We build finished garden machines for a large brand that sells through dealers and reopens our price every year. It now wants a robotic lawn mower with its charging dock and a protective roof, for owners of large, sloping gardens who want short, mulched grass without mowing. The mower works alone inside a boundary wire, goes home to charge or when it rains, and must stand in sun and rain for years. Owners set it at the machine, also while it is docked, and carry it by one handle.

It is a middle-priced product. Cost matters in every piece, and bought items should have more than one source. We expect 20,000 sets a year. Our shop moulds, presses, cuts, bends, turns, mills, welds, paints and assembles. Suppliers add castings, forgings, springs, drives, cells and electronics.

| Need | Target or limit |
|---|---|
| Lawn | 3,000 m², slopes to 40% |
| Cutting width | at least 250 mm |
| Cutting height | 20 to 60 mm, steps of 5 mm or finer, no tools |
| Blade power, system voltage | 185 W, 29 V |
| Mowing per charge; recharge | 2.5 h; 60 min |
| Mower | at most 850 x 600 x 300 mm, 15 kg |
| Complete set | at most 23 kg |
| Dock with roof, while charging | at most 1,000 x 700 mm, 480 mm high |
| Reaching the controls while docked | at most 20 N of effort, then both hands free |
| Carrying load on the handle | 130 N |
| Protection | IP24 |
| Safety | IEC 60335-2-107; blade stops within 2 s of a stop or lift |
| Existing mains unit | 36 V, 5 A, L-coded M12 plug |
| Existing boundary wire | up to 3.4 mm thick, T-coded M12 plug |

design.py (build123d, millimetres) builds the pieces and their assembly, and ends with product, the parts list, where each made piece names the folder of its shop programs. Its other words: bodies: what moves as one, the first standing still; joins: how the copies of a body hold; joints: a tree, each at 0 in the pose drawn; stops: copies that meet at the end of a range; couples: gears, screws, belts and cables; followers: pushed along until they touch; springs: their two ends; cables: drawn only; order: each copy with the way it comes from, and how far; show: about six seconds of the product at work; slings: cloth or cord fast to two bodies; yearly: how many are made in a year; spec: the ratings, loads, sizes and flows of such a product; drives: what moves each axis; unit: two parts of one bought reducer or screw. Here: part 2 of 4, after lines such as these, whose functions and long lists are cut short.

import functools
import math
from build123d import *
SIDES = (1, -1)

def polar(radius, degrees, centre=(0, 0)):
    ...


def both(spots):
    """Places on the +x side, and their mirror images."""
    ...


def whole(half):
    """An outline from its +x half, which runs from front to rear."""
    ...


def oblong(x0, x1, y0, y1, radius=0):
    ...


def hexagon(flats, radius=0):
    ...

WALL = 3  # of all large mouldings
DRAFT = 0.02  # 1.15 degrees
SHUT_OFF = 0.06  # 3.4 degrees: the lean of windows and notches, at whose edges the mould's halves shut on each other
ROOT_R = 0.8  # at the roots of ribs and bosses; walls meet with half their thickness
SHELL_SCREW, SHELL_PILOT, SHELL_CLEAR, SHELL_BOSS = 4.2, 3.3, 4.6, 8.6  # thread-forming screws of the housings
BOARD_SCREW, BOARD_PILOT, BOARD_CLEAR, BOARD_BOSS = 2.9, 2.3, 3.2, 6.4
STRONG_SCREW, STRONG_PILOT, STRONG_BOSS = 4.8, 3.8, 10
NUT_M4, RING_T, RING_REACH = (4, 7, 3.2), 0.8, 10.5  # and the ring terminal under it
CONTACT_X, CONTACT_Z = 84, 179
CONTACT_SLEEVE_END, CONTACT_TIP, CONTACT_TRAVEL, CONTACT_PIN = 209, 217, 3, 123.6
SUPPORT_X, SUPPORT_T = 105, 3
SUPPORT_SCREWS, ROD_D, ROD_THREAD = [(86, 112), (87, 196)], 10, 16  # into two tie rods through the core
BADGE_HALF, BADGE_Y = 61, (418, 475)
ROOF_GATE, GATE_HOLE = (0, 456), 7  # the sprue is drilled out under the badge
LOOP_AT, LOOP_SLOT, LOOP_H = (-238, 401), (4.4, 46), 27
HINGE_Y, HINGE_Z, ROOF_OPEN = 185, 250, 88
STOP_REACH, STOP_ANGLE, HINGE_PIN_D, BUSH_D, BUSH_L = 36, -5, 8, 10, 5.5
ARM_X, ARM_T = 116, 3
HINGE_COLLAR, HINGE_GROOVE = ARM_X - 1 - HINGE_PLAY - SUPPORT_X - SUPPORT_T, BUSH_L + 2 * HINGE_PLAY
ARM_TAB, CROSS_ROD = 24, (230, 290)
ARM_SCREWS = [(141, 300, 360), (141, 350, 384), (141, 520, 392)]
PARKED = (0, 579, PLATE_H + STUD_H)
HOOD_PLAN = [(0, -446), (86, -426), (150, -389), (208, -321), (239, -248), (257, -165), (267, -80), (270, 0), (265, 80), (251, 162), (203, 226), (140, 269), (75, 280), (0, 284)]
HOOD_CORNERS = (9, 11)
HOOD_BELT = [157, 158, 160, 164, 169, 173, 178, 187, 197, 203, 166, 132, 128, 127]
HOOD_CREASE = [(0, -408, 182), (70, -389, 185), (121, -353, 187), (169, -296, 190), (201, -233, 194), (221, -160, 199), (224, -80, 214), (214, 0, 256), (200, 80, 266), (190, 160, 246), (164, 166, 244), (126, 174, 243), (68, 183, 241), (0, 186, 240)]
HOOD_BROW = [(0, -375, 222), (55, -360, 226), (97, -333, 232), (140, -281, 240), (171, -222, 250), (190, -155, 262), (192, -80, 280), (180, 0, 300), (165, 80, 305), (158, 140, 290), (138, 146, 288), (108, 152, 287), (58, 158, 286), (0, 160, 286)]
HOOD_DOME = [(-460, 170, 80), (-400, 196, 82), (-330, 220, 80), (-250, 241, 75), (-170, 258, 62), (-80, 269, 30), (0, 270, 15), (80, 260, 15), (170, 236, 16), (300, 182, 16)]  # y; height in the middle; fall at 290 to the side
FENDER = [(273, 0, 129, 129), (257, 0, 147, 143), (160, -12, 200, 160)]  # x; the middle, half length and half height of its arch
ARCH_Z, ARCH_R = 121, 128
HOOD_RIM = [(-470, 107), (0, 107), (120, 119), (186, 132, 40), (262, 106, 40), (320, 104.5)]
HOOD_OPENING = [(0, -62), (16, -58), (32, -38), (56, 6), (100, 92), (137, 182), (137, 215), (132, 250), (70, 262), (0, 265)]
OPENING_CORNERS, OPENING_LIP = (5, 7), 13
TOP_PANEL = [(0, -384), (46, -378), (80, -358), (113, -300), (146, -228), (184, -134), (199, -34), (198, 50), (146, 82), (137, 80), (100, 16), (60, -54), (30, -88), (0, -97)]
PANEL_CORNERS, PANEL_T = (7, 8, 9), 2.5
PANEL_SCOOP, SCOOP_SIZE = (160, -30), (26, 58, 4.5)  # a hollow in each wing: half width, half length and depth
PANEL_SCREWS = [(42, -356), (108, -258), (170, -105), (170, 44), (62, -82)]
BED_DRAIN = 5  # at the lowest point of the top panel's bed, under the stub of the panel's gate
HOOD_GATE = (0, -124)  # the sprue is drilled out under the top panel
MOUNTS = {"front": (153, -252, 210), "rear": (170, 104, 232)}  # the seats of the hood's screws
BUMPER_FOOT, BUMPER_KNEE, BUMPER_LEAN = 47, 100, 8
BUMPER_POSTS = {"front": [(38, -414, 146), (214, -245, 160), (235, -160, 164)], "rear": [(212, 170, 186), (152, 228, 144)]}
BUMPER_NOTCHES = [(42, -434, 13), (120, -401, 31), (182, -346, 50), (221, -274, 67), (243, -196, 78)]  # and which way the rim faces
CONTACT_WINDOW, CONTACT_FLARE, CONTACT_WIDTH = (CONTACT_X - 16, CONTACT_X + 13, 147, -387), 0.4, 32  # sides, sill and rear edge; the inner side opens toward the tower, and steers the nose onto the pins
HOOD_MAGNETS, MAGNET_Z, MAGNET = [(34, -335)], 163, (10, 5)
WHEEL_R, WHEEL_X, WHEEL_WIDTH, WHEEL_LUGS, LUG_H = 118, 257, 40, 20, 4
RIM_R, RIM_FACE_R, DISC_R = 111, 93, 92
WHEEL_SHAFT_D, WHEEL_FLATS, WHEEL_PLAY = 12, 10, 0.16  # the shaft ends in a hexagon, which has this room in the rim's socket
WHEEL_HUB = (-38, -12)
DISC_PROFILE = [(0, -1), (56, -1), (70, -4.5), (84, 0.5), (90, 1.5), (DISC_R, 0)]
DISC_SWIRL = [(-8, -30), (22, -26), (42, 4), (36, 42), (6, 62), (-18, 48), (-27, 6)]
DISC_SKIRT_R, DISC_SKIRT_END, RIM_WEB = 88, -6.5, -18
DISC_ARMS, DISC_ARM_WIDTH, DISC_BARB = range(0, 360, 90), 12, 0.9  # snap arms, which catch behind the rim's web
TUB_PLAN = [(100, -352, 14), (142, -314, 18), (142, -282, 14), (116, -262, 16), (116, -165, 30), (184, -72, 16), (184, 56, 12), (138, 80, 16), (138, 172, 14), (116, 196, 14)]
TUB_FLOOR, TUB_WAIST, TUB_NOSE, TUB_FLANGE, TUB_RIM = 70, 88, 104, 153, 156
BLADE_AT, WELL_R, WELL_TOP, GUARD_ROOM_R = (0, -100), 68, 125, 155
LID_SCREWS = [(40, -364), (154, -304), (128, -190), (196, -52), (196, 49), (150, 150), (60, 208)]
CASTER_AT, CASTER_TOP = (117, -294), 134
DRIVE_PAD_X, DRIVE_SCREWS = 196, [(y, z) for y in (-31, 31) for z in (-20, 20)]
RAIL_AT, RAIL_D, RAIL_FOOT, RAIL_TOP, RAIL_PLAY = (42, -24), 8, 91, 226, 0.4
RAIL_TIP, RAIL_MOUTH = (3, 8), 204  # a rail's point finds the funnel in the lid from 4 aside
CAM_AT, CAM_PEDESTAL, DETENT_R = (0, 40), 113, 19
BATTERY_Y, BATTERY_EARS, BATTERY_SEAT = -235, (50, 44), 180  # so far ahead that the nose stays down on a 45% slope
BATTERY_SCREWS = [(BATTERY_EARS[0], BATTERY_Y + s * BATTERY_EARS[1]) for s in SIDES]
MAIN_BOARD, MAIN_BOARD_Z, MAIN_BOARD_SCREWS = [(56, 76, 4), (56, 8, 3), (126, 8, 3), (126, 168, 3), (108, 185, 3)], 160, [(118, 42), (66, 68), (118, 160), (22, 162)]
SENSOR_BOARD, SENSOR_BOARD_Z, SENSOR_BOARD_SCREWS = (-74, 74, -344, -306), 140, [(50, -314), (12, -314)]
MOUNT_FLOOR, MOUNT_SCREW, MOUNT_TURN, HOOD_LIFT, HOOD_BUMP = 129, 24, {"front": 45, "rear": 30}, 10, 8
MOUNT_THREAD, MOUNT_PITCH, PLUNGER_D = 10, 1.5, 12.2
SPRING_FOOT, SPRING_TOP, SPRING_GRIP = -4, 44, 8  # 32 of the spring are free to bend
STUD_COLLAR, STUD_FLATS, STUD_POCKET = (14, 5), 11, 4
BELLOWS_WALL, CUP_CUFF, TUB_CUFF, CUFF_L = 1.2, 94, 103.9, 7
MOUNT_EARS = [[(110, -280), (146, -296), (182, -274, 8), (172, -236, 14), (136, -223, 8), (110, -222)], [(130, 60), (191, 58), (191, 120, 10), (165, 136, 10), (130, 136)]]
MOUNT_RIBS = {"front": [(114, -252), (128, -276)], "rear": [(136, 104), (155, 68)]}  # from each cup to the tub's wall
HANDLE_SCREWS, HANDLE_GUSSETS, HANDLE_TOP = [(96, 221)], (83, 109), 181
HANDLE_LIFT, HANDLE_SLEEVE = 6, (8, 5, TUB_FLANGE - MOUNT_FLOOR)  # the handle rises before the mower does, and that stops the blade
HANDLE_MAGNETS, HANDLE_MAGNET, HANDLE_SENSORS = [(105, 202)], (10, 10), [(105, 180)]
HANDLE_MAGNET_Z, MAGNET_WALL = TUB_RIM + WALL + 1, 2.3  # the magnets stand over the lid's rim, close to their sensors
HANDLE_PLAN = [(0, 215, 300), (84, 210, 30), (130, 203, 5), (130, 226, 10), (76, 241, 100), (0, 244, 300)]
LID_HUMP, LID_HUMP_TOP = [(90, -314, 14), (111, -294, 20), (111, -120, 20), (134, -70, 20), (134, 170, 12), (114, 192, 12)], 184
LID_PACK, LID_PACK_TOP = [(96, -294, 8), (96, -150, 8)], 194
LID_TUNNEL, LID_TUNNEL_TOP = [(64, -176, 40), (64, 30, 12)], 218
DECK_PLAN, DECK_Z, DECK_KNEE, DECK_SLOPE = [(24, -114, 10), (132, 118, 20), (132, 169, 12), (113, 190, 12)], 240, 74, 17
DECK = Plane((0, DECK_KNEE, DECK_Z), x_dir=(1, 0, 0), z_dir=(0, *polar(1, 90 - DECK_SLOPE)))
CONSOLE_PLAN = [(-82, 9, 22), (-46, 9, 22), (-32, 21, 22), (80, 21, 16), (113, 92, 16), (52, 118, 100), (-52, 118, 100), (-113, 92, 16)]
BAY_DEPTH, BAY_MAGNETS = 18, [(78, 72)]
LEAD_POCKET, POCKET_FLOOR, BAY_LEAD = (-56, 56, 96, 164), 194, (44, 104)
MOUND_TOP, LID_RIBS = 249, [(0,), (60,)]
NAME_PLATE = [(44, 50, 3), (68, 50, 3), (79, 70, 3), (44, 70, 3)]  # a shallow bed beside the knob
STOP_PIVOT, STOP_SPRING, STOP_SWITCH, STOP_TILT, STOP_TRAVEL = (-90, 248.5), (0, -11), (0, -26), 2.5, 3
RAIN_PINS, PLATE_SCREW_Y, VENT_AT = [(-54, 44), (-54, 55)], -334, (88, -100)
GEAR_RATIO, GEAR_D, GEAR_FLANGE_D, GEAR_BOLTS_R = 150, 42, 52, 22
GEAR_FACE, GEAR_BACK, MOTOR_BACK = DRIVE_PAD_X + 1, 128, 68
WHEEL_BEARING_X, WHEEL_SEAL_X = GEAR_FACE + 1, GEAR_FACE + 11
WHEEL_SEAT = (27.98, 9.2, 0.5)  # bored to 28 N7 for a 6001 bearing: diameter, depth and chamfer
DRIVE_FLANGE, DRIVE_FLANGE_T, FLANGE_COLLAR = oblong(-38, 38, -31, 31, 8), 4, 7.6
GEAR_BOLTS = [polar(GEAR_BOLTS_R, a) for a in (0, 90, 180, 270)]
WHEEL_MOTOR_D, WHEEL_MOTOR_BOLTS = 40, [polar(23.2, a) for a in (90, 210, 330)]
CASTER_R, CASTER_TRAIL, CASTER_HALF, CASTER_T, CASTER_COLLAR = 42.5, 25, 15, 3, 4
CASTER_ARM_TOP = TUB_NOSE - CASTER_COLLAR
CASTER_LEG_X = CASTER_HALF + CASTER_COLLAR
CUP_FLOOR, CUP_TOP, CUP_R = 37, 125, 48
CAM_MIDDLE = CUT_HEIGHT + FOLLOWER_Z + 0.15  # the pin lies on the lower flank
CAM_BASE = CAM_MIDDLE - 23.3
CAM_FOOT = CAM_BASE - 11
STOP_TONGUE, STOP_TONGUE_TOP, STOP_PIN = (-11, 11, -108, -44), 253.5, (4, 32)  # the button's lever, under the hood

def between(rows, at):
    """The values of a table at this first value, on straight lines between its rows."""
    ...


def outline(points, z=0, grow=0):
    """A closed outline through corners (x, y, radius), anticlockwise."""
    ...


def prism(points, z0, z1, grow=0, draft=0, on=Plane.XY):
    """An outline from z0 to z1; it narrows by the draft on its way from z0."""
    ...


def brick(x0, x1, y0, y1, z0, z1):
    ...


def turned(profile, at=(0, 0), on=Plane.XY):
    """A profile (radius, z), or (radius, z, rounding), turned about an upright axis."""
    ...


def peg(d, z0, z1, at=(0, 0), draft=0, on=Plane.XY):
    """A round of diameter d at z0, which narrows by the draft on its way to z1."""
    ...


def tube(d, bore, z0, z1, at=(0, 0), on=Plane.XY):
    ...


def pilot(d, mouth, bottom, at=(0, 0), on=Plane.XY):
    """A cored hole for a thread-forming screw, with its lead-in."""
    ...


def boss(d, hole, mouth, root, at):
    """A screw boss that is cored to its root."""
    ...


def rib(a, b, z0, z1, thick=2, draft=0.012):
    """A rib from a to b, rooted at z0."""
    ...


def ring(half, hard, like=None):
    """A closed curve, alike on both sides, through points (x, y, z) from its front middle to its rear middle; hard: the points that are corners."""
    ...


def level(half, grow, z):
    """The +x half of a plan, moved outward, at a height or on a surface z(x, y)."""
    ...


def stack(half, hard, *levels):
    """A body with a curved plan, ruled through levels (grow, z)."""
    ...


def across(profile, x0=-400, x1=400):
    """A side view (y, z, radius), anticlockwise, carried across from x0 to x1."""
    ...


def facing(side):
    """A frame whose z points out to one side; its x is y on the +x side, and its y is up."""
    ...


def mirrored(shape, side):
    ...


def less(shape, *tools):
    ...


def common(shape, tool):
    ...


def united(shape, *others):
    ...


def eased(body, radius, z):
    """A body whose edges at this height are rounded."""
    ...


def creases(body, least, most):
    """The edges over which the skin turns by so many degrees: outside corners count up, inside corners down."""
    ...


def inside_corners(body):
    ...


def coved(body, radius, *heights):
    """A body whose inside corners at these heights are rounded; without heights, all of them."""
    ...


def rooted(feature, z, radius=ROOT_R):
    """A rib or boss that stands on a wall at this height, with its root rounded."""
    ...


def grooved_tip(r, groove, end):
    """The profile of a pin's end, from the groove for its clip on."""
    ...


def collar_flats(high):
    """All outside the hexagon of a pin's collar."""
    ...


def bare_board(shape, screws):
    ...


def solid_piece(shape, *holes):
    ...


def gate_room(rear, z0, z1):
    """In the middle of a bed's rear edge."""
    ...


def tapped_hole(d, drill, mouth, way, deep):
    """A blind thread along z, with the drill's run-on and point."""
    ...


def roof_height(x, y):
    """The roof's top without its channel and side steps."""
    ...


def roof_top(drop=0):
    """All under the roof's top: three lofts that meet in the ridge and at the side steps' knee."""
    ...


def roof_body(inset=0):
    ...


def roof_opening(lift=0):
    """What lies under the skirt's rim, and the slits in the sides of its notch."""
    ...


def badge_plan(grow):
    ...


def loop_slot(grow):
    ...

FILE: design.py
def make_roof_shell(drilled=True):
    with BuildPart() as roof:
        add(roof_body())
        add(roof_body(WALL).translate((0, 0, -0.1)), mode=Mode.SUBTRACT)
        add(roof_opening(), mode=Mode.SUBTRACT)
        add(less(united(badge_plan(0.3), gate_room(BADGE_Y[1] + 0.3, 400, 410)), roof_top(0.8)), mode=Mode.SUBTRACT)
        add([common(peg(STRONG_BOSS - 1, z, z + 40, (x, y), -0.01), roof_top(1.6)) for x, y, z in both(ARM_SCREWS)])
        fillet([edge for edge in inside_corners(roof.part) if any(math.dist(tuple(edge @ 0.5)[:2], (x, y)) < STRONG_BOSS for x, y, _ in both(ARM_SCREWS))], ROOT_R)
        add([pilot(STRONG_PILOT, z, round(roof_height(x, y) - 3.4, 1), (x, y)) for x, y, z in both(ARM_SCREWS)], mode=Mode.SUBTRACT)
        add(prism(loop_slot(0.1), 380, 420), mode=Mode.SUBTRACT)
        if drilled:
            add(peg(GATE_HOLE, 390, 420, ROOF_GATE), mode=Mode.SUBTRACT)
    return roof.part


def make_badge():
    with BuildPart() as badge:
        add(badge_plan(0))
        add(roof_top(-0.7), mode=Mode.INTERSECT)
        add(roof_top(0.7), mode=Mode.SUBTRACT)
    return badge.part


def make_roof_loop():
    """Its sides face z."""
    half, top = LOOP_SLOT[0] / 2, LOOP_H
    with BuildPart() as loop:
        add(prism([(-23, -4), (23, -4), (23, 1), (8, 2), (8, top, 10.9), (-14, top, 10.9), (-14, 2), (-23, 1)], -half, half, 0, 0.012))
        add(prism([(-9, 2.5), (3, 2.5), (3, top - 5, 5.9), (-9, top - 5, 5.9)], -half - 1, half + 1, 0, -0.012), mode=Mode.SUBTRACT)
    return loop.part


def from_hinge(degrees, out, aside=0):
    """A place (y, z) out along a ray from the hinge, and to its left."""
    return polar(aside, degrees + 90, polar(out, degrees, (HINGE_Y, HINGE_Z)))


SUPPORT_OUTLINE = [(74, 99, 6), (98, 99, 6), (100, 174, 30), (126, 210, 30), (170, 232, 20), (234, 232, 8), (234, 262, 8), (176, 263, 20), (112, 236, 30), (77, 208, 10)]
SUPPORT_HOLES = [(*at, 6.2) for at in SUPPORT_SCREWS] + [(*from_hinge(STOP_ANGLE, out), 6.2) for out in (0, STOP_REACH)]
# The arm's mouth shuts on the stop pin from above when the roof is down, and from below when it is up.
ARM_OUTLINE = [(*from_hinge(STOP_ANGLE - ROOF_OPEN, STOP_REACH + 6, -19), 8), (*from_hinge(STOP_ANGLE - ROOF_OPEN, STOP_REACH + 6, -HINGE_PIN_D / 2), 2), (*from_hinge(STOP_ANGLE - ROOF_OPEN, 19, -HINGE_PIN_D / 2), 3),
               (*from_hinge(STOP_ANGLE, 19, HINGE_PIN_D / 2), 3), (*from_hinge(STOP_ANGLE, STOP_REACH + 12, HINGE_PIN_D / 2), 6), (300, 320, 60), (362, 351, 60), (540, 371, 4), (540, 386, 2), (480, 386, 20), (440, 378, 20),
               (326, 378, 3), (320, 354, 2), (278, 354, 6), (226, 303, 30), (168, 259, 10)]
ARM_HOLES = [(HINGE_Y, HINGE_Z, BUSH_D), (*CROSS_ROD, 6.6)]
ARM_TAB_END = 152


def make_support():
    """Flat: its x and y are the dock's y and z."""
    with BuildPart() as support:
        add(prism(SUPPORT_OUTLINE, 0, SUPPORT_T))
        add([peg(d, -1, SUPPORT_T + 1, (y, z)) for y, z, d in SUPPORT_HOLES], mode=Mode.SUBTRACT)
    return support.part


def make_arm(side):
    with BuildPart() as arm:
        add(mirrored(across(ARM_OUTLINE, ARM_X, ARM_X + ARM_T), side))
        for x, y, z in ARM_SCREWS:
            tab = [(ARM_X, z - 3 * ARM_T), (ARM_X + ARM_T, z - 3 * ARM_T), (ARM_X + ARM_T, z - ARM_T, ARM_T), (ARM_TAB_END, z - ARM_T), (ARM_TAB_END, z), (ARM_X, z, 2 * ARM_T)]
            add(mirrored(prism(tab, -y - ARM_TAB / 2, -y + ARM_TAB / 2, on=Plane.XZ), side))
        add([peg(6, z - 5, z + 1, (side * x, y)) for x, y, z in ARM_SCREWS], mode=Mode.SUBTRACT)
        add([peg(d, -130, 130, (y, z), 0, Plane.YZ) for y, z, d in ARM_HOLES], mode=Mode.SUBTRACT)
    return arm.part


def make_hinge_pin():
    """Hinge pin and stop pin alike: z = 0 bears on the support; the groove takes a DIN 6799 clip."""
    collar, r = HINGE_COLLAR, HINGE_PIN_D / 2 - 0.03
    with BuildPart() as pin:
        add(turned([(0, -11), (2.4, -11), (3, -10.4), (3, 0), (6, 0), (6, collar), (r, collar), *grooved_tip(r, collar + HINGE_GROOVE, collar + 9)]))
        add(collar_flats(collar), mode=Mode.SUBTRACT)
    return pin.part


def make_bush():
    """Wrapped flanged bush ISO 3547, 8 x 10 x 5.5; z = 0 is under its flange."""
    r, end = BUSH_D / 2 + 0.02, BUSH_L - 1
    return solid_piece(turned([(4.03, -1), (7.5, -1), (7.5, 0), (r, 0), (r, end - 0.5), (r - 0.25, end), (4.03, end)]))


def tapped_rod(half):
    with BuildPart() as rod:
        add(peg(ROD_D, -half, half))
        add([tapped_hole(6, 5, s * half, -s, ROD_THREAD) for s in SIDES], mode=Mode.SUBTRACT)
    return rod.part


def make_cross_rod():
    return tapped_rod(ARM_X)


def make_tie_rod():
    """It lies through both walls of the core, and both supports are screwed to it."""
    return tapped_rod(SUPPORT_X)


# ---------------------------------------------------------------- hood

def dome_height(x, y):
    top, fall = between(HOOD_DOME, y)
    return top - fall * (x / 290) ** 2


@functools.cache
def hood_dome(drop=0):
    """All under the hood's crown."""
    sections = []
    for y, top, fall in HOOD_DOME:
        ends = [(x, y, top - fall - drop) for x in (-290, 290)]
        crown = Edge.make_spline([ends[0], (0, y, top - drop), ends[1]], parameters=[0, 1, 2])
        sections.append(Wire([crown, *Wire.make_polygon([ends[1], (290, y, 20), (-290, y, 20), ends[0]], close=False).edges()]))
    return Solid.make_loft(sections)


def inside_of(rings, inset):
    """Rings of points, moved inward square to the faces between them; the first and last keep their height."""
    out = []
    for k, half in enumerate(rings):
        points, row = [Vector(p) for p in whole(half)], []
        for i, p in enumerate(points[:len(half)]):
            along = (points[i + 1] - p).normalized() + (p - points[i - 1]).normalized()
            normals = [along.cross((Vector(rings[j][i]) - p) * (j - k)).normalized() for j in (k - 1, k + 1) if 0 <= j < len(rings)]
            m, n = normals[0], normals[-1]
            q = p - (m + n) * (inset / (1 + m.dot(n)))
            row.append((q.X if half[i][0] else 0, q.Y, q.Z if len(normals) > 1 else p.Z))
        out.append(row)
    return out


@functools.cache
def hood_body(inset=0):
    """Side wall, belt line, shoulder, brow and crown, with a fender over each wheel."""
    def belt(grow, up):
        return [(x, y, z + up) for (x, y, _), z in zip(level(HOOD_PLAN, grow, 0), HOOD_BELT)]
    rings = [level(HOOD_PLAN, 9, 60), belt(5, -16), belt(-5.5, 3.5), HOOD_CREASE, HOOD_BROW, [(x, y, 330) for x, y, _ in HOOD_BROW]]
    shoulders = Solid.make_loft([ring(r, HOOD_CORNERS, HOOD_PLAN) for r in inside_of(rings, inset)], ruled=True)
    arches = [Wire([Edge.make_ellipse(a - inset, b - inset, Plane((s * (x - inset * 0.5), y, ARCH_Z), x_dir=(0, 1, 0), z_dir=(1, 0, 0)))])
              for s, rows in ((1, FENDER), (-1, FENDER[::-1])) for x, y, a, b in rows]
    wall = stack(HOOD_PLAN, HOOD_CORNERS, (0.3 - inset, 92 - inset), (-4.7 - inset, 290))
    return common(common(united(shoulders, Solid.make_loft(arches, ruled=True)), wall), hood_dome(inset * 1.04))


def under_rim(lift=0):
    return across([(HOOD_RIM[0][0], 0), (HOOD_RIM[-1][0], 0), *((y, z + lift, *r) for y, z, *r in HOOD_RIM[::-1])])


def wheel_arches(grow=0):
    """The room of both wheels, wider toward the ground."""
    radius = ARCH_R + grow
    y, z = polar(radius, math.degrees(math.atan(SHUT_OFF)), (0, ARCH_Z))
    foot = y + SHUT_OFF * (z - 24)
    side = Face(Wire([Edge.make_three_point_arc((205, y, z), (205, 0, ARCH_Z + radius), (205, -y, z)), *Wire.make_polygon([(205, -y, z), (205, -foot, 24), (205, foot, 24), (205, y, z)], close=False).edges()]))
    return [mirrored(Solid.extrude(side, (90, 0, 0)), s) for s in SIDES]


def opening_funnel(grow=0):
    """The opening over the controls, with its bevelled edge."""
    return stack(HOOD_OPENING, OPENING_CORNERS, (grow - 3, 112), (grow, lambda x, y: dome_height(x, y) - 9 - grow * 0.5), (grow * 1.2 + 13, lambda x, y: dome_height(x, y) + 3), (grow * 1.2 + 14, 320))


def panel_plan(grow):
    return stack(TOP_PANEL, PANEL_CORNERS, (grow - 0.6, 170), (grow + 0.6, 290))


def panel_scoops(grow=0):
    """Two rings whose rims dip into the panel's wings."""
    half_width, half_length, deep = SCOOP_SIZE
    small, large = ((half ** 2 + deep ** 2) / (2 * deep) for half in (half_width, half_length))
    x, y = PANEL_SCOOP
    up = Vector(dome_height(x - 1, y) - dome_height(x + 1, y), dome_height(x, y - 1) - dome_height(x, y + 1), 2).normalized()
    frame = Plane(Vector(x, y, dome_height(x, y)) + up * (large - deep), x_dir=up, z_dir=up.cross(Vector(0, 1, 0)))
    tube_section = Face(Wire([Edge.make_circle(small + grow, Plane((large - small, 0, 0), x_dir=(-1, 0, 0), z_dir=(0, 1, 0)))]))
    return [mirrored(frame * Solid.revolve(tube_section, 40, Axis.Z).rotate(Axis.Z, 160), s) for s in SIDES]


def panel_windows():
    (x, y), (a, b, _) = PANEL_SCOOP, SCOOP_SIZE
    plans = [[(30, -330, 12), (86, -246, 30), (116, -170, 12), (30, -170, 12)], oblong(x - a - 6, x + a + 6, y - b - 5, y + b + 5, a)]
    return [mirrored(prism(plan, 290, 170, 0, 0.01), s) for plan in plans for s in SIDES]


def contact_windows(grow=0):
    inner, outer, sill, edge = CONTACT_WINDOW
    nose = HOOD_PLAN[0][1] - 10
    plan = [(inner - CONTACT_FLARE * (edge - nose), nose), (outer, nose), (outer, edge, 8), (inner, edge, 8)]
    return [mirrored(prism(plan, sill - grow, 230, grow - 0.7, -SHUT_OFF), s) for s in SIDES]


def panel_seats():
    return [(x, y, round(dome_height(x, y)) - 17) for x, y in both(PANEL_SCREWS)]


def seat(d, deep, mouth, at):
    """A tube under the hood, in whose mouth a magnet is glued against a step."""
    r = d / 2 + 0.06
    return turned([(r + 0.012 * deep, mouth), (r + 1.9, mouth), (r + 2.5, mouth + 60), (r - 1.3, mouth + 60), (r - 0.7, mouth + deep), (r, mouth + deep)], at)


def make_hood(drilled=True):
    with BuildPart() as hood:
        add(hood_body())
        brow = ShapeList(edge for edge in creases(hood_body(WALL), 25, 60) if (edge @ 0.5).Z > MAGNET_Z).sort_by(SortBy.LENGTH)[-1]
        room = less(hood_body(WALL).fillet(WALL / 2, [brow]), less(panel_plan(WALL), hood_dome(PANEL_T + 3.2)))
        room = less(room.fillet(ROOT_R, [edge for edge in creases(room, 75, 120) if (edge @ 0.5).Z > MAGNET_Z]), less(opening_funnel(WALL), hood_dome(OPENING_LIP)))
        room = room.fillet(WALL, ShapeList(creases(room, 40, 50)).sort_by(SortBy.LENGTH)[-1:])  # behind the opening's bevel
        wells = [peg(17, z - WALL - STUD_POCKET, 280, (x, y), -DRAFT) for x, y, z in both(MOUNTS.values())] + [peg(16, z - WALL, 280, (x, y), -DRAFT) for x, y, z in panel_seats()]
        bosses = [boss(SHELL_BOSS - 0.8, SHELL_PILOT, z, z + 40, (x, y)) for x, y, z in both(BUMPER_POSTS["front"] + BUMPER_POSTS["rear"])]
        bosses += [seat(*MAGNET, MAGNET_Z, at) for at in both(HOOD_MAGNETS)]
        room = less(room, *wells, *bosses)
        add(room.fillet(ROOT_R, [edge for edge in creases(room, 45, 135) if edge.is_closed and edge.length > math.pi * SHELL_SCREW and edge.geom_type != GeomType.CIRCLE]), mode=Mode.SUBTRACT)
        add([under_rim(), *wheel_arches()], mode=Mode.SUBTRACT)
        add(opening_funnel(), mode=Mode.SUBTRACT)
        bed = less(panel_plan(0.5), hood_dome(PANEL_T + 0.3))
        add(bed.fillet(ROOT_R, [edge for edge in creases(bed, 75, 120) if (edge @ 0.5).Z < 280]), mode=Mode.SUBTRACT)  # the top panel's bed
        add(peg(BED_DRAIN, 190, 210, (0, TOP_PANEL[0][1] + BED_DRAIN / 2)), mode=Mode.SUBTRACT)
        add(panel_windows() + contact_windows() + [peg(GATE_HOLE, 240, 280, HOOD_GATE)] * drilled, mode=Mode.SUBTRACT)
        add([eased(peg(d, z, 280, (x, y), -DRAFT), ROOT_R, z) for d, seats in ((11.4, both(MOUNTS.values())), (10.4, panel_seats())) for x, y, z in seats], mode=Mode.SUBTRACT)
        add([prism(hexagon(STUD_FLATS + 0.3), 0, -STUD_POCKET - 1, 0, -0.06).translate((x, y, z - WALL)) for x, y, z in both(MOUNTS.values())], mode=Mode.SUBTRACT)  # they keep the studs from turning
        add([peg(6, z - 5, z + 1, (x, y)) for x, y, z in both(MOUNTS.values())] + [peg(SHELL_CLEAR, z - 5, z + 1, (x, y)) for x, y, z in panel_seats()], mode=Mode.SUBTRACT)
    return hood.part


def make_top_panel():
    with BuildPart() as panel:
        add(panel_plan(0))
        add(hood_dome(-0.1), mode=Mode.INTERSECT)
        add(panel_scoops(), mode=Mode.SUBTRACT)
        add(less(hood_dome(PANEL_T + 0.1), *panel_scoops(PANEL_T), *(boss(SHELL_BOSS - 0.8, SHELL_PILOT, z, z + 30, (x, y)) for x, y, z in panel_seats())), mode=Mode.SUBTRACT)
    return panel.part


def bumper_body(which, inset=0):
    """A tray round the hood's foot, with hollow posts that reach up to its bosses."""
    tray = stack(HOOD_PLAN, HOOD_CORNERS, (-BUMPER_LEAN - inset, BUMPER_FOOT + inset), (1.2 - inset, BUMPER_KNEE), (2.2 - inset, 200 + inset))
    posts = [(peg(13.6 + 2 * inset, BUMPER_FOOT - 1, z - WALL + inset, (x, y), 0.012), z - WALL) for x, y, z in both(BUMPER_POSTS[which])]
    return less(tray, *(post if inset else eased(post, ROOT_R, floor) for post, floor in posts))


def bumper_cuts(which, grow=0):
    """The other end of the mower, and the notches that comb the grass. Above its knee the bumper's end leans back."""
    end = ARCH_R - 1.4 + grow
    other_end = across([(-500, 0), (end + 1.4, 0), (end, BUMPER_KNEE), (end + SHUT_OFF * (220 - BUMPER_KNEE), 220), (-500, 220)])
    if which == "rear":
        return [other_end]
    notches = [prism([(-5 - grow, BUMPER_FOOT - 1), (5 + grow, BUMPER_FOOT - 1), (0.4 + grow, 76 + grow), (-0.4 - grow, 76 + grow)], -14, 20, on=Plane((x, y, 0), x_dir=(*polar(1, a), 0), z_dir=(*polar(1, a - 90), 0))) for x, y, a in BUMPER_NOTCHES]
    return [other_end.mirror(Plane.XZ), *(mirrored(n, s) for n in notches for s in SIDES)]


def bumper(which):
    posts = both(BUMPER_POSTS[which])
    with BuildPart() as part:
        add(bumper_body(which))
        add(eased(bumper_body(which, 2.6), 1, BUMPER_FOOT + 2.6), mode=Mode.SUBTRACT)
        add(less(brick(-300, 300, -460, 295, 60, 260), under_rim(-0.1), *(peg(22, 50, z + 1, (x, y)) for x, y, z in posts)), mode=Mode.SUBTRACT)
        add(less(stack(HOOD_PLAN, HOOD_CORNERS, (-BUMPER_LEAN - 5.5, 40), (-BUMPER_LEAN - 5.5, 54)), *(peg(36, 30, 60, (x, y)) for x, y, z in posts)), mode=Mode.SUBTRACT)
        add(bumper_cuts(which), mode=Mode.SUBTRACT)
        add([peg(SHELL_CLEAR, z - 6, z + 1, (x, y)) for x, y, z in posts], mode=Mode.SUBTRACT)
    return part.part


def make_front_bumper():
    return bumper("front")


def make_rear_bumper():
    return bumper("rear")


# ---------------------------------------------------------------- drive wheels

def make_wheel_rim():
    inner, (hub_in, hub_out) = -WHEEL_WIDTH, WHEEL_HUB
    with BuildPart() as rim:
        add(turned([(0, RIM_WEB), (DISC_SKIRT_R + 3.6, RIM_WEB, 2), (DISC_SKIRT_R + 3.9, -5.6), (RIM_R - 3.4, -5.6), (RIM_R - 2.6, inner), (RIM_R + 0.5, inner), (RIM_R, -2.6),
                    (DISC_SKIRT_R + 0.4, -2.6, 1), (DISC_SKIRT_R + 0.2, RIM_WEB + WALL), (7.6, RIM_WEB + WALL), (7.5, hub_out), (0, hub_out)]))
        add(peg(17.8, -17, hub_in, (0, 0), 0.01))
        fillet(inside_corners(rim.part), WALL / 2)
        spoke = less(rib((7.6, 0), (RIM_R - 2, 0), -5, inner + 5, 2.3), peg(2 * DISC_SKIRT_R + 4, RIM_WEB + 1, 0))
        add([spoke.rotate(Axis.Z, a) for a in range(15, 360, 30)])
        fillet(inside_corners(rim.part), ROOT_R)
        add([prism(hexagon(WHEEL_FLATS + WHEEL_PLAY), hub_out - 3.5, hub_in), prism(hexagon(WHEEL_FLATS + WHEEL_PLAY), hub_in + 0.8, hub_in - 0.1, 0, -0.6)], mode=Mode.SUBTRACT)  # no draft: it bears on its whole length
        add(peg(6.4, hub_out - 5, hub_out + 1), mode=Mode.SUBTRACT)
        slot = common(peg(2 * DISC_SKIRT_R + 0.4, RIM_WEB - 1, RIM_WEB + 2 * WALL), brick(DISC_SKIRT_R - 3.4, RIM_R, -DISC_ARM_WIDTH / 2 - 0.3, DISC_ARM_WIDTH / 2 + 0.3, inner, 0))
        add([slot.rotate(Axis.Z, a) for a in DISC_ARMS], mode=Mode.SUBTRACT)
    return rim.part


def make_tyre():
    tread = WHEEL_R - LUG_H
    with BuildPart() as tyre:
        add(turned([(RIM_FACE_R, -2.6), (RIM_R, -2.6), (RIM_R + 0.5, -WHEEL_WIDTH), (tread + 0.4, -WHEEL_WIDTH), (tread, -2), (tread - 2, 0), (RIM_FACE_R + 0.3, 0)]))
        lug = Solid.make_loft([outline(oblong(tread - 1, r, -w, w), z) for z, r, w in ((-WHEEL_WIDTH, WHEEL_R, 3), (-2.2, WHEEL_R - 0.4, 2.4))], ruled=True)
        add([lug.rotate(Axis.Z, k * 360 / WHEEL_LUGS) for k in range(WHEEL_LUGS)])
    return tyre.part


def make_wheel_disc():
    with BuildPart() as disc:
        barb = [(DISC_SKIRT_R + out, RIM_WEB - back) for out, back in ((0, 0), (DISC_BARB, 0.45), (DISC_BARB, 0.9), (-0.4, 3.8), (-1.5, 3.8))]
        skirt = [(DISC_R, -2.3), (DISC_SKIRT_R, -2.6, 1), *barb, (DISC_SKIRT_R - 2, -1.5, 1)]
        add(turned([*DISC_PROFILE, *skirt, *((r, z - 2.2) for r, z in DISC_PROFILE[3::-1])]))
        gap = eased(prism(oblong(DISC_ARM_WIDTH / 2, RIM_R, DISC_ARM_WIDTH / 2, RIM_R), DISC_SKIRT_END, -WHEEL_WIDTH, 0, -DRAFT), ROOT_R, DISC_SKIRT_END)
        add([gap.rotate(Axis.Z, a) for a in DISC_ARMS], mode=Mode.SUBTRACT)
        swirl = [(x, y, 22) for x, y in DISC_SWIRL]
        add(prism(swirl, -2.8, 1.6, 1.5, 0.7))
        add(eased(prism(swirl, -5, -0.6, -0.6, 0.7), 1.2, -0.6), mode=Mode.SUBTRACT)
        add(prism([(4, -10, 1.5), (38, -2, 1.5), (38, 2, 1.5), (18, 0, 1.5)], 2, 0.9, 0, 0.5), mode=Mode.SUBTRACT)
    return disc.part


# ---------------------------------------------------------------- chassis

def tub_posts():
    """Hollow posts, open to the ground, each with a boss on top: (x, y, top, pilot)."""
    return ([(x, y, BATTERY_SEAT, SHELL_PILOT) for x, y in both(BATTERY_SCREWS)] + [(x, y, MAIN_BOARD_Z, BOARD_PILOT) for x, y in both(MAIN_BOARD_SCREWS)]
            + [(x, y, SENSOR_BOARD_Z, BOARD_PILOT) for x, y in both(SENSOR_BOARD_SCREWS)])


@functools.cache
def tub_body(inset=0):
    """The tub's floor steps up over the blade guard, round the motor cup and over the casters."""
    body = prism(whole(TUB_PLAN), TUB_RIM + inset, TUB_FLOOR + inset, -inset, DRAFT)
    steps = [(-400, 40), (-52 + inset, 40), (-62 + inset, TUB_WAIST + inset), (-198 + inset, TUB_WAIST + inset), (-208 + inset, TUB_NOSE + inset), (-400, TUB_NOSE + inset)]
    body = less(body, across(steps))
    body = less(body, peg(2 * (GUARD_ROOM_R + inset), 60, TUB_WAIST + inset, BLADE_AT, DRAFT))
    hollows = [peg(2 * (WELL_R + inset) + 2, 80, WELL_TOP + inset, BLADE_AT, DRAFT), prism(oblong(-10, 10, CAM_AT[1] - 10, CAM_AT[1] + 24, 8), 60, CAM_PEDESTAL - WALL + inset, inset + 1, DRAFT)]
    return less(body, *hollows, *(peg(8 + 2 * inset, z - 17 + inset, 60, (x, y), -0.012) for x, y, z, _ in tub_posts()))


def mount_cups(inset=0):
    return [peg(28 - 2 * inset, TUB_FLANGE + inset, MOUNT_FLOOR - WALL + inset, (x, y), DRAFT) for x, y, _ in both(MOUNTS.values())]


def cap_screws():
    return both([polar(way * MOUNT_SCREW, 90 + MOUNT_TURN[which], spot) for which, spot in MOUNTS.items() for way in SIDES])


def flange_plan(z0, z1):
    """The rim of tub and lid, with a lobe for each screw."""
    return united(prism(whole(TUB_PLAN), z0, z1, 8), *(peg(15, z0, z1, at) for at in both(LID_SCREWS)))

def make_tub():
    under = TUB_FLANGE - WALL
    with BuildPart() as tub:
        add([tub_body(), flange_plan(under, TUB_FLANGE)])
        add([mirrored(prism(ear, under, TUB_FLANGE), s) for ear in MOUNT_EARS for s in SIDES])
        add([mirrored(prism([(80, 190), (134, 174), (128, 224, 8), (80, 238, 8)], under, TUB_FLANGE), s) for s in SIDES])  # ears for the handle
        add([peg(15.6, under + 1, MOUNT_FLOOR + HANDLE_LIFT, at, DRAFT) for at in both(HANDLE_SCREWS)])
        add([mirrored(rib(MOUNTS[which][:2], end, under + 1, MOUNT_FLOOR - 2, 2.8), s) for which, ends in MOUNT_RIBS.items() for end in ends for s in SIDES])
        gusset = across([(190, under - 30), (195, under - 30), (228, under), (228, under + 1), (190, under + 1)])
        add([common(rib((s * x, 188), (s * x, 230), under + 2, under - 31, 2.8), gusset) for x in HANDLE_GUSSETS for s in SIDES])
        add(less(prism(whole(TUB_PLAN), TUB_FLANGE - 1, TUB_RIM, 6.4), prism(whole(TUB_PLAN), TUB_FLANGE - 2, TUB_RIM + 1, 4.4)))  # outer lip of the seal's groove
        add(mount_cups() + [peg(SHELL_BOSS, TUB_RIM, TUB_RIM - 14, at, 0.012) for at in both(LID_SCREWS)])
        add([peg(SHELL_BOSS, under + 1, under - 9, at, DRAFT) for at in cap_screws()])
        for s in SIDES:
            add([peg(61, 181, DRIVE_PAD_X, (0, WHEEL_R), DRAFT, facing(s))] + [peg(9.4, 181, DRIVE_PAD_X, (y, WHEEL_R + z), DRAFT, facing(s)) for y, z in DRIVE_SCREWS])
        add(tub_body(WALL), mode=Mode.SUBTRACT)
        add([peg(28.6, TUB_NOSE + 1, CASTER_TOP, at, 0.012) for at in both([CASTER_AT])])
        add([rib(polar(12.5, a, at), polar(30, a, at), TUB_NOSE + 1, TUB_NOSE + 16) for at in both([CASTER_AT]) for a in (270, 90 + math.copysign(90, at[0]))])
        add([peg(13.6, TUB_WAIST + 1, RAIL_FOOT + 10, at, DRAFT) for at in both([RAIL_AT])])
        add([peg(14.2, BATTERY_SEAT - 14, TUB_NOSE + 1, at, -0.012) for at in both(BATTERY_SCREWS)])  # these posts rise past the rim
        add([peg(8.2, BATTERY_SEAT - 17, TUB_FLOOR, at, -0.012) for at in both(BATTERY_SCREWS)], mode=Mode.SUBTRACT)
        add([peg(SHELL_BOSS if d == SHELL_PILOT else BOARD_BOSS, z - 15, z, (x, y), 0.012) for x, y, z, d in tub_posts()])
        add([peg(20.6, CAM_PEDESTAL - 1, CAM_BASE - 4, CAM_AT, 0.012), peg(11.6, CAM_PEDESTAL - 1, CAM_BASE - 3.6, polar(DETENT_R, 90, CAM_AT), 0.012), peg(104, WELL_TOP + 1, WELL_TOP - 9, BLADE_AT, 0.012)])
        add(mount_cups(WALL) + [peg(4, MOUNT_FLOOR - 5, MOUNT_FLOOR + 1, (x, y)) for x, y, _ in both(MOUNTS.values())], mode=Mode.SUBTRACT)
        add([peg(98.4, WELL_TOP + 5, WELL_TOP - 10, BLADE_AT, -0.012)] + [bearing_bore(TUB_NOSE, CASTER_TOP, at) for at in both([CASTER_AT])], mode=Mode.SUBTRACT)
        add([turned([*bearing_seat(RAIL_D - 0.1, RAIL_FOOT + 10, RAIL_FOOT, 0), (0, RAIL_FOOT)], at) for at in both([RAIL_AT])], mode=Mode.SUBTRACT)
        add([turned([(0, CAM_PEDESTAL), (6.2, CAM_PEDESTAL), (6.4, CAM_FOOT), (7.52, CAM_FOOT), (7.63, CAM_BASE), (0, CAM_BASE)], CAM_AT), peg(6.2, CAM_PEDESTAL, CAM_BASE, polar(DETENT_R, 90, CAM_AT), -0.01)], mode=Mode.SUBTRACT)
        add([pilot(d, z, z - 14, (x, y)) for x, y, z, d in tub_posts()] + [pilot(SHELL_PILOT, TUB_RIM, TUB_RIM - 15, at) for at in both(LID_SCREWS)], mode=Mode.SUBTRACT)
        add([pilot(SHELL_PILOT, TUB_FLANGE, under - 10, at) for at in cap_screws()], mode=Mode.SUBTRACT)
        add([peg(HANDLE_SLEEVE[0] + 0.5, MOUNT_FLOOR, TUB_RIM, at) for at in both(HANDLE_SCREWS)], mode=Mode.SUBTRACT)
        for s in SIDES:
            add([peg(54, 175, DRIVE_PAD_X + 1, (0, WHEEL_R), -DRAFT, facing(s))] + [pilot(SHELL_PILOT, DRIVE_PAD_X, DRIVE_PAD_X - 12.5, (y, WHEEL_R + z), facing(s)) for y, z in DRIVE_SCREWS], mode=Mode.SUBTRACT)
    return tub.part


def bearing_seat(d, mouth, floor, draft=0.0095):
    """The profile of a moulded seat: a lead-in, then its draft down to 0.1 of interference."""
    way, r = math.copysign(1, floor - mouth), d / 2 - 0.05
    return [(0, mouth - way * 0.1), (r + 0.6, mouth - way * 0.1), (r + draft * (abs(floor - mouth) - 0.8), mouth + way * 0.8), (r, floor)]


def bearing_bore(z0, z1, at=(0, 0)):
    """A bore with a seat for a 608 bearing at each end."""
    waist = [(10.1, z0 + 7), (10, (z0 + z1) / 2), (10.1, z1 - 7)]
    return turned([*bearing_seat(22, z0, z0 + 7), *waist, *bearing_seat(22, z1, z1 - 7)[::-1]], at)


def make_rim_seal():
    """Closed-cell foam 3 x 4.2, squeezed from both sides to the groove's 3 by 30 N a screw."""
    return solid_piece(prism(whole(TUB_PLAN), TUB_FLANGE - 0.6, TUB_RIM + 0.6, 3.7), prism(whole(TUB_PLAN), TUB_FLANGE - 1, TUB_RIM + 3, 0.7))


@functools.cache
def lid_body(inset=0):
    """Humps over boards and battery, a tunnel over the motor cup, and the deck with the knob's mound and the console's bay."""
    base, shoulder, cove = TUB_RIM - inset, 1.5 * WALL - inset, WALL / 2 + inset
    deck = prism(whole(DECK_PLAN), base + 2, DECK_Z - inset, -inset, DRAFT)
    falls = [prism(oblong(-200, 200, -40, 200), -inset, 90, on=DECK), prism(oblong(-200, 200, 100, 200), -11 - inset, 20, inset * 1.1, -0.45, DECK)]
    deck = less(deck, *falls)
    if inset == WALL:
        deck = deck.fillet(shoulder, [edge for edge in deck.edges() if edge.bounding_box().min.Z > LID_HUMP_TOP])
    deck = less(deck, DECK * eased(prism(CONSOLE_PLAN, -BAY_DEPTH - inset, 4, 0.6 + inset * 0.65, -0.42), cove, -BAY_DEPTH - inset))
    if inset == WALL:
        deck = deck.fillet(ROOT_R, [edge for edge in creases(deck, 60, 75) if (edge @ 0.5).Z > LID_TUNNEL_TOP])
    deck = less(deck, prism(oblong(-8, 8, 100, 150), -BAY_DEPTH - inset, 4, inset, -0.03, DECK))  # the bay's drain
    deck = less(deck, eased(prism(oblong(*LEAD_POCKET, 6), POCKET_FLOOR - inset, POCKET_FLOOR + 23, inset, -DRAFT), cove, POCKET_FLOOR - inset))  # the console's lead lies here
    if inset == WALL:
        deck = deck.fillet(shoulder, [edge for edge in creases(deck, 60, 95) if abs((edge @ 0.5).X) < LEAD_POCKET[1] + 2 * WALL and (edge @ 0.5).Z > POCKET_FLOOR + WALL])
    mound = turned([(0, DECK_Z - 6), (37 - inset * 0.5, DECK_Z - 6), (37 - inset * 0.5, DECK_Z - inset), (30 - inset * 0.5, MOUND_TOP - inset, inset), (0, MOUND_TOP - inset)], CAM_AT)
    humps = [eased(prism(whole(plan), base + k / 2, top - inset, -inset, draft), shoulder, top - inset)
             for k, (plan, top, draft) in enumerate(((LID_HUMP, LID_HUMP_TOP, DRAFT), (LID_PACK, LID_PACK_TOP, DRAFT), (LID_TUNNEL, LID_TUNNEL_TOP, 0.05)))]
    body = united(*humps, deck)
    if not inset:
        body = body.fillet(cove, [edge for edge in inside_corners(body) if (edge @ 0.5).Y < DECK_KNEE or (edge @ 0.5).Z < LID_HUMP_TOP + 1])
    return united(body, mound)


def stop_pin_hole(d):
    return peg(d, -20, 20, STOP_PIVOT, 0, Plane.YZ)


def spring_peg(root, tip):
    """It centres the stop button's spring."""
    return turned([(2.4, root), (4.5, root), (4.2, tip), (2.7, tip)], STOP_SPRING)


def make_lid(drilled=True):
    top, under = TUB_RIM + WALL, DECK_Z - WALL
    posts, r = both([(CONTACT_X, PLATE_SCREW_Y)]), (RAIL_D + RAIL_PLAY) / 2
    with BuildPart() as lid:
        add(coved(united(lid_body(), flange_plan(TUB_RIM, top)), WALL / 2, top))
        add([rib((x + way * (CONTACT_WIDTH / 2 + 1.3), -354), (x + way * (CONTACT_WIDTH / 2 + 1.3), -326), top - 1, top + 3) for x, _ in posts for way in SIDES])  # they clock the charging plates
        add([rooted(common(rib((x, -358), (x, -312), top - 1, top + 14), across([(-358, top - 1), (-312, top - 1), (-312, top + 13), (-358, top + 4)])), top) for x, in both(LID_RIBS)])  # they hold the nose down on the seal
        add(lid_body(WALL), mode=Mode.SUBTRACT)
        add([rib((x, STOP_PIVOT[0] - 7), (x, STOP_PIVOT[0] + 7), DECK_Z - 1, STOP_TONGUE_TOP, 3.6) for x, in both([(STOP_TONGUE[1] + 2.2,)])] + [spring_peg(DECK_Z - 1, DECK_Z + 4)])
        add([rooted(peg(14.4, under + 1, RAIL_MOUTH, at, 0.012), under) for at in both([RAIL_AT])] + [rooted(peg(13, TUB_RIM + 1, top - 2 * NUT_M4[2], at, DRAFT), TUB_RIM) for at in posts])
        add(rooted(peg(21, MOUND_TOP - 1, 2 * CAM_MIDDLE - CAM_FOOT + 0.3, CAM_AT, 0.02), MOUND_TOP - WALL))
        add([turned([(0, RAIL_MOUTH - 0.1), (5.6, RAIL_MOUTH - 0.1), (r, RAIL_MOUTH + 3), (r - 0.3, under), (0, under)], at) for at in both([RAIL_AT])], mode=Mode.SUBTRACT)
        add(turned([(0, 190), (6.3, 190), (7.04, MOUND_TOP - 14), (7.15, MOUND_TOP - 2.4), (8.6, MOUND_TOP - 2.4), (8.7, MOUND_TOP + 1), (0, MOUND_TOP + 1)], CAM_AT), mode=Mode.SUBTRACT)
        add([peg(SHELL_CLEAR, TUB_RIM - 1, top + 1, at) for at in both(LID_SCREWS)] + [peg(4.2, TUB_RIM - 5, top + 1, at) for at in posts], mode=Mode.SUBTRACT)
        add([prism(hexagon(NUT_M4[1] + 0.2), -NUT_M4[2], 1, 0, -DRAFT).translate((*at, top)) for at in posts], mode=Mode.SUBTRACT)  # for the nuts under the charging plates
        add([peg(12.2, under - 1, DECK_Z + 1, STOP_SWITCH), peg(12.2, LID_HUMP_TOP - 4, LID_HUMP_TOP + 1, VENT_AT)] + [peg(4.2, under - 1, DECK_Z + 1, at) for at in RAIN_PINS], mode=Mode.SUBTRACT)
        add([peg(8.2, POCKET_FLOOR - WALL - 1, POCKET_FLOOR + 1, BAY_LEAD), prism(NAME_PLATE, DECK_Z - 0.5, DECK_Z + 1, 0, -0.2)] + [stop_pin_hole(STOP_PIN[0])] * drilled, mode=Mode.SUBTRACT)
    return lid.part


def make_bay_socket():
    """Sealed four-pole panel socket M8, IEC 61076-2-104; z = 0 is the floor of the bay."""
    return solid_piece(turned([(0, -9), (4, -9), (4, 0), (6, 0), (6, 1.5), (4, 1.5), (4, 7), (2.7, 7), (2.7, 2), (0, 2)]))


def make_console_plug():
    """The angled M8 plug that is moulded on the console's lead."""
    return solid_piece(united(peg(10, 1.5, 14.5), peg(8, -20, 0, (0, 10), 0, Plane.YZ)), peg(8, 1, 7.5))


def make_vent():
    """Membrane vent M12; z = 0 is the lid."""
    return solid_piece(united(peg(12, -10, 0), prism(hexagon(17), 0, 4), peg(16, 4, 6, (0, 0), 0.5)), peg(7, -11, 2))


def make_grommet():
    """z = 0 is on top of its flange."""
    return solid_piece(turned([(1.3, -1.5), (6.5, -1.5), (6.5, 0), (4.7, 0), (4.7, WALL), (5.5, WALL), (4, WALL + 1.5), (1.3, WALL + 1.5)]))


def handle_body(inset=0):
    """A bar across the tail, with a fuller grip in its middle."""
    def rounded(plan, top, grow):
        return Solid.make_loft([outline(plan, z, grow - inset - back) for z, back in ((TUB_FLANGE - inset, 0), (top - 7 - inset * 0.3, 0.5), (top - 2 - inset * 0.7, 2.2), (top - inset, 5.5 - inset * 0.7))], ruled=True)
    front, rear = HANDLE_PLAN[:3], HANDLE_PLAN[3:]
    bar = [*((-x, y, r) for x, y, r in front[:0:-1]), *front, *rear, *((-x, y, r) for x, y, r in rear[-2::-1])]
    return united(rounded([(x, y, r + 3) for x, y, r in bar], HANDLE_TOP - 3, 0), rounded([(-62, 211, 9), (0, 213, 300), (62, 211, 9), (62, 244, 9), (0, 247, 300), (-62, 244, 9)], HANDLE_TOP, 0))


def magnet_lugs(end, draft, grow=0):
    """The outline of the lugs on the handle's front wall, from the magnets' foot to this height."""
    r = HANDLE_MAGNET[0] / 2 + MAGNET_WALL
    plan = whole([(r, -r, r - 0.3), (r, r + WALL + 1)])
    return [prism(plan, HANDLE_MAGNET_Z, end, grow, draft).translate((x, y, 0)) for x, y in both(HANDLE_MAGNETS)]


def make_handle():
    d, high = HANDLE_MAGNET
    with BuildPart() as handle:
        add([handle_body(), *magnet_lugs(HANDLE_MAGNET_Z + high + MAGNET_WALL, DRAFT)])
        bosses = [peg(STRONG_BOSS - 0.4, TUB_FLANGE, HANDLE_TOP, at, -0.012) for at in both(HANDLE_SCREWS)]
        add(less(handle_body(WALL), *bosses), mode=Mode.SUBTRACT)
        add(magnet_lugs(TUB_FLANGE - 1, -SHUT_OFF), mode=Mode.SUBTRACT)  # the wall is open under each lug
        add([peg(d + 0.12, HANDLE_MAGNET_Z + high, HANDLE_MAGNET_Z - 1, at, -0.012) for at in both(HANDLE_MAGNETS)], mode=Mode.SUBTRACT)
        add(prism(oblong(-72, 72, 190, 260), TUB_FLANGE - 1, TUB_RIM + 7, 8, 1), mode=Mode.SUBTRACT)
        add([pilot(STRONG_PILOT, TUB_FLANGE, HANDLE_TOP - 6.5, at) for at in both(HANDLE_SCREWS)], mode=Mode.SUBTRACT)
    return handle.part


def make_handle_sleeve():
    """The handle's screw clamps it; it slides in the tub's ear."""
    return solid_piece(tube(*HANDLE_SLEEVE[:2], 0, HANDLE_SLEEVE[2]))


def make_main_board():
    return bare_board(whole(MAIN_BOARD), both(MAIN_BOARD_SCREWS))


def make_sensor_board():
    return bare_board(oblong(*SENSOR_BOARD, 2), both(SENSOR_BOARD_SCREWS))


def make_charging_plate():
    """It stands on the lid with its screw at the origin."""
    face = CONTACT_TIP - PARKED[1] - PLATE_SCREW_Y
    return solid_piece(across([(face, 0, 2), (8, 0), (8, 1), (face + 1, 1, 1), (face + 1, 15), (face, 15)], -CONTACT_WIDTH / 2, CONTACT_WIDTH / 2), peg(4.3, -1, 2))


# Hood mount, from the tub's flange upward: a plunger that rises against a spring, and on it a close-wound spring that bends

def plunger_profile(r=MOUNT_THREAD / 2):
    """r: that of its thread."""
    floor, tip, shank, full = MOUNT_FLOOR - TUB_FLANGE, SPRING_FOOT + SPRING_GRIP, PLUNGER_D / 2, MOUNT_THREAD / 2
    return [(0, floor), (10.2, floor), (10.2, floor + 3), (shank, floor + 3), (shank, SPRING_FOOT), (full, SPRING_FOOT), (full, SPRING_FOOT + MOUNT_PITCH - 0.2), (r, SPRING_FOOT + MOUNT_PITCH), (r, tip - 0.6), (r - 0.6, tip), (0, tip)]


def make_mount_plunger():
    return solid_piece(turned(plunger_profile()))


def make_bending_spring():
    """Close-wound from 1.5 wire with a bore of 9: its coils lie in an M10 thread, which opens them by 0.2, so they grip."""
    return solid_piece(tube(PLUNGER_D, MOUNT_THREAD, SPRING_FOOT, SPRING_TOP))


def make_mount_cap():
    """Its sleeve guides the plunger and ends the lift; its tall tube ends the hood's sway in every direction."""
    stop, top, foot = STUD_COLLAR[0] / 2 + HOOD_BUMP, SPRING_TOP + STUD_COLLAR[1] - 1, MOUNT_FLOOR + 3 + HOOD_LIFT - TUB_FLANGE
    with BuildPart() as cap:
        add([prism(oblong(-7.5, 7.5, -MOUNT_SCREW - 7, MOUNT_SCREW + 7, 7), 0, WALL, 0, DRAFT), peg(2 * stop + 5.8, 0, top, (0, 0), 0.01), peg(16.6, 1, foot, (0, 0), 0.01)])
        add([peg(2 * stop, top, WALL, (0, 0), 0.01), peg(PLUNGER_D + 0.3, foot - 1, WALL + 1, (0, 0), -0.009)] + [peg(SHELL_CLEAR, -1, 5, (0, way * MOUNT_SCREW)) for way in SIDES], mode=Mode.SUBTRACT)
    return cap.part


STUD_TOP = {which: z - WALL - TUB_FLANGE - SPRING_TOP for which, (_, _, z) in MOUNTS.items()}


def stud_profile(which, r=MOUNT_THREAD / 2):
    """r: that of its thread; z = 0 is the spring's top."""
    d, collar = STUD_COLLAR
    return [(0, -SPRING_GRIP), (r - 0.6, -SPRING_GRIP), (r, 0.6 - SPRING_GRIP), (r, 0), (d / 2, 0), (d / 2, collar), (6.2, collar), (6.2, STUD_TOP[which]), (0, STUD_TOP[which])]


def hood_stud(which):
    """Its hexagon stands in a pocket of the hood, so the hood's screw can be tightened."""
    top, collar = STUD_TOP[which], STUD_COLLAR[1]
    with BuildPart() as stud:
        add(turned(stud_profile(which)))
        add([less(peg(16, collar, top + 1), prism(hexagon(STUD_FLATS), collar - 1, top + 2)), tapped_hole(5, 4.2, top, -1, 11)], mode=Mode.SUBTRACT)
    return stud.part


def make_front_stud():
    return hood_stud("front")


def make_rear_stud():
    return hood_stud("rear")


def make_bellows(outside, length, folds):
    """Bought rubber bellows, from its cuff on the motor cup at z = 0 to its cuff on the tub."""
    low, top = CUP_CUFF / 2, TUB_CUFF / 2
    wave = [(outside / 2 - BELLOWS_WALL if k % 2 else CUP_R + 0.5, CUFF_L + (length - 2 * CUFF_L) * k / (2 * folds)) for k in range(1, 2 * folds)]
    line = [(low, 0), (low, CUFF_L), *wave, (top, length - CUFF_L), (top, length)]
    return solid_piece(turned([*((x + BELLOWS_WALL, z) for x, z in line), *line[::-1]]))


def band_clamp(cuff):
    """It squeezes a cuff of the bellows that starts at z = 0."""
    d = cuff + 2 * BELLOWS_WALL
    return solid_piece(tube(d + 1, d - 0.2, 0.5, CUFF_L - 0.5))


# ---------------------------------------------------------------- wheel drives and casters

def make_gear_case():
    """Ring gear housing of the three-stage planetary gear, with its flange and pilot."""
    with BuildPart() as case:
        add(turned([(6.05, GEAR_FACE - 1), (10, GEAR_FACE - 1), (10, GEAR_FACE + 1), (13.95, GEAR_FACE + 1), (13.95, GEAR_FACE), (GEAR_FLANGE_D / 2, GEAR_FACE), (GEAR_FLANGE_D / 2, GEAR_FACE - 7), (GEAR_D / 2, GEAR_FACE - 7),
                    (GEAR_D / 2, GEAR_BACK + 6), (GEAR_FLANGE_D / 2, GEAR_BACK + 6), (GEAR_FLANGE_D / 2, GEAR_BACK), (16, GEAR_BACK), (16, GEAR_FACE - 18), (6.05, GEAR_FACE - 18)]))
        add([peg(4, GEAR_FACE - 8, GEAR_FACE + 1, at) for at in GEAR_BOLTS] + [peg(3, GEAR_BACK - 1, GEAR_BACK + 7, at) for at in WHEEL_MOTOR_BOLTS], mode=Mode.SUBTRACT)
    return case.part


def make_gear_output():
    """Planet carriers and output shaft; its hexagon drives the wheel."""
    r, end, flats = WHEEL_SHAFT_D / 2, WHEEL_X + WHEEL_HUB[1] - 3.5, WHEEL_X + WHEEL_HUB[0] - 1
    with BuildPart() as output:
        add(turned([(0, GEAR_BACK + 13), (4.5, GEAR_BACK + 13), (4.5, GEAR_BACK + 2), (15, GEAR_BACK + 2), (15, GEAR_FACE - 18.1), (r, GEAR_FACE - 18.1), (r, end - 1), (r - 1, end), (0, end)]))
        add([less(peg(2 * r + 2, flats, end + 1), prism(hexagon(WHEEL_FLATS), flats - 1, end + 2)), peg(6, end - 14, end + 1)], mode=Mode.SUBTRACT)
    return output.part


def make_wheel_stator():
    r = WHEEL_MOTOR_D / 2
    with BuildPart() as motor:
        add(turned([(0, MOTOR_BACK), (r - 1, MOTOR_BACK), (r, MOTOR_BACK + 1), (r, GEAR_BACK - 3), (GEAR_FLANGE_D / 2, GEAR_BACK - 3), (GEAR_FLANGE_D / 2, GEAR_BACK), (15.97, GEAR_BACK), (15.97, GEAR_BACK + 1.5),
                    (2.55, GEAR_BACK + 1.5), (2.55, GEAR_BACK - 7), (11.5, GEAR_BACK - 7), (11.5, MOTOR_BACK + 13), (2.55, MOTOR_BACK + 13), (2.55, MOTOR_BACK + 5), (0, MOTOR_BACK + 5)]))
        add([peg(3.2, GEAR_BACK - 4, GEAR_BACK + 1, at) for at in WHEEL_MOTOR_BOLTS], mode=Mode.SUBTRACT)
    return motor.part


def make_wheel_rotor():
    return solid_piece(turned([(0, MOTOR_BACK + 5.1), (2.5, MOTOR_BACK + 5.1), (2.5, MOTOR_BACK + 14), (11, MOTOR_BACK + 14), (11, GEAR_BACK - 7.1), (2.5, GEAR_BACK - 7.1), (2.5, GEAR_BACK + 12), (0, GEAR_BACK + 12)]))


def make_drive_flange(bored=True):
    """It carries the gearmotor, a 6001 bearing and the lip seal; z = 0 is the gear's face."""
    seal, (d, deep, chamfer) = WHEEL_SEAL_X - GEAR_FACE, WHEEL_SEAT
    seat = [(0, -0.1), (d / 2 + chamfer + 0.1, -0.1), (d / 2, chamfer), (d / 2, deep)] if bored else bearing_seat(d - 1, 0, deep)
    with BuildPart() as flange:
        add(prism(DRIVE_FLANGE, 0, DRIVE_FLANGE_T, 0, DRAFT))
        add(turned([(0, 1), (17.4, 1), (17.1, seal + 8), (0, seal + 8)]))
        add([rib(polar(16, a), polar(30, a), 2, 9, 2.4) for a in (60, 120, 240, 300)])
        add([peg(FLANGE_COLLAR, 1, DRIVE_PAD_X - GEAR_FACE, at) for at in DRIVE_SCREWS])  # the screws clamp through these, not through the gasket
        add(turned([*seat, (12.4, deep), (12.4, seal), *bearing_seat(28, seal + 8, seal)[::-1]]), mode=Mode.SUBTRACT)
        add([peg(4.4, -1, 6, at) for at in GEAR_BOLTS] + [peg(SHELL_CLEAR, -2, 6, at) for at in DRIVE_SCREWS], mode=Mode.SUBTRACT)
    return flange.part


def make_drive_gasket():
    """1.2 thick, squeezed to 1."""
    return solid_piece(prism(DRIVE_FLANGE, 0, 1.2), peg(GEAR_FLANGE_D + 2, -1, 2), *(peg(FLANGE_COLLAR + 0.6, -1, 2, at) for at in DRIVE_SCREWS))


def make_lip_seal():
    """Radial shaft seal 12 x 28 x 7, DIN 3760."""
    return solid_piece(turned([(6, 4), (7.5, 1.2), (7.5, 0), (14, 0), (14, 7), (12.4, 7), (12.4, 1.6), (8.8, 1.6), (7.6, 6), (6, 5.5)]))


CASTER_LEG = [(-12, CASTER_ARM_TOP - 2 * CASTER_T), (-12, 82, 10), (CASTER_TRAIL - 8, CASTER_R - 12, 10), (CASTER_TRAIL + 21, CASTER_R - 12, 10), (12, 88, 10), (12, CASTER_ARM_TOP - 2 * CASTER_T)]


def make_caster_arm():
    """One-sided; its origin is on the ground under the swivel."""
    top, leg = CASTER_ARM_TOP, CASTER_LEG_X
    with BuildPart() as arm:
        add(prism([(-12, top - CASTER_T), (leg, top - CASTER_T, CASTER_T), (leg, top - 2.2 * CASTER_T), (leg + CASTER_T, top - 2.2 * CASTER_T), (leg + CASTER_T, top, 2 * CASTER_T), (-12, top)], -12, 12, on=Plane.XZ))
        add(prism([(-12, -12, 6), (30, -12), (30, 12), (-12, 12, 6)], 0, 120), mode=Mode.INTERSECT)
        add(across(CASTER_LEG, leg, leg + CASTER_T))
        add([peg(8.2, top - 5, top + 1), peg(8.2, leg - 1, leg + 5, (CASTER_TRAIL, CASTER_R), 0, Plane.YZ)], mode=Mode.SUBTRACT)
    return arm.part
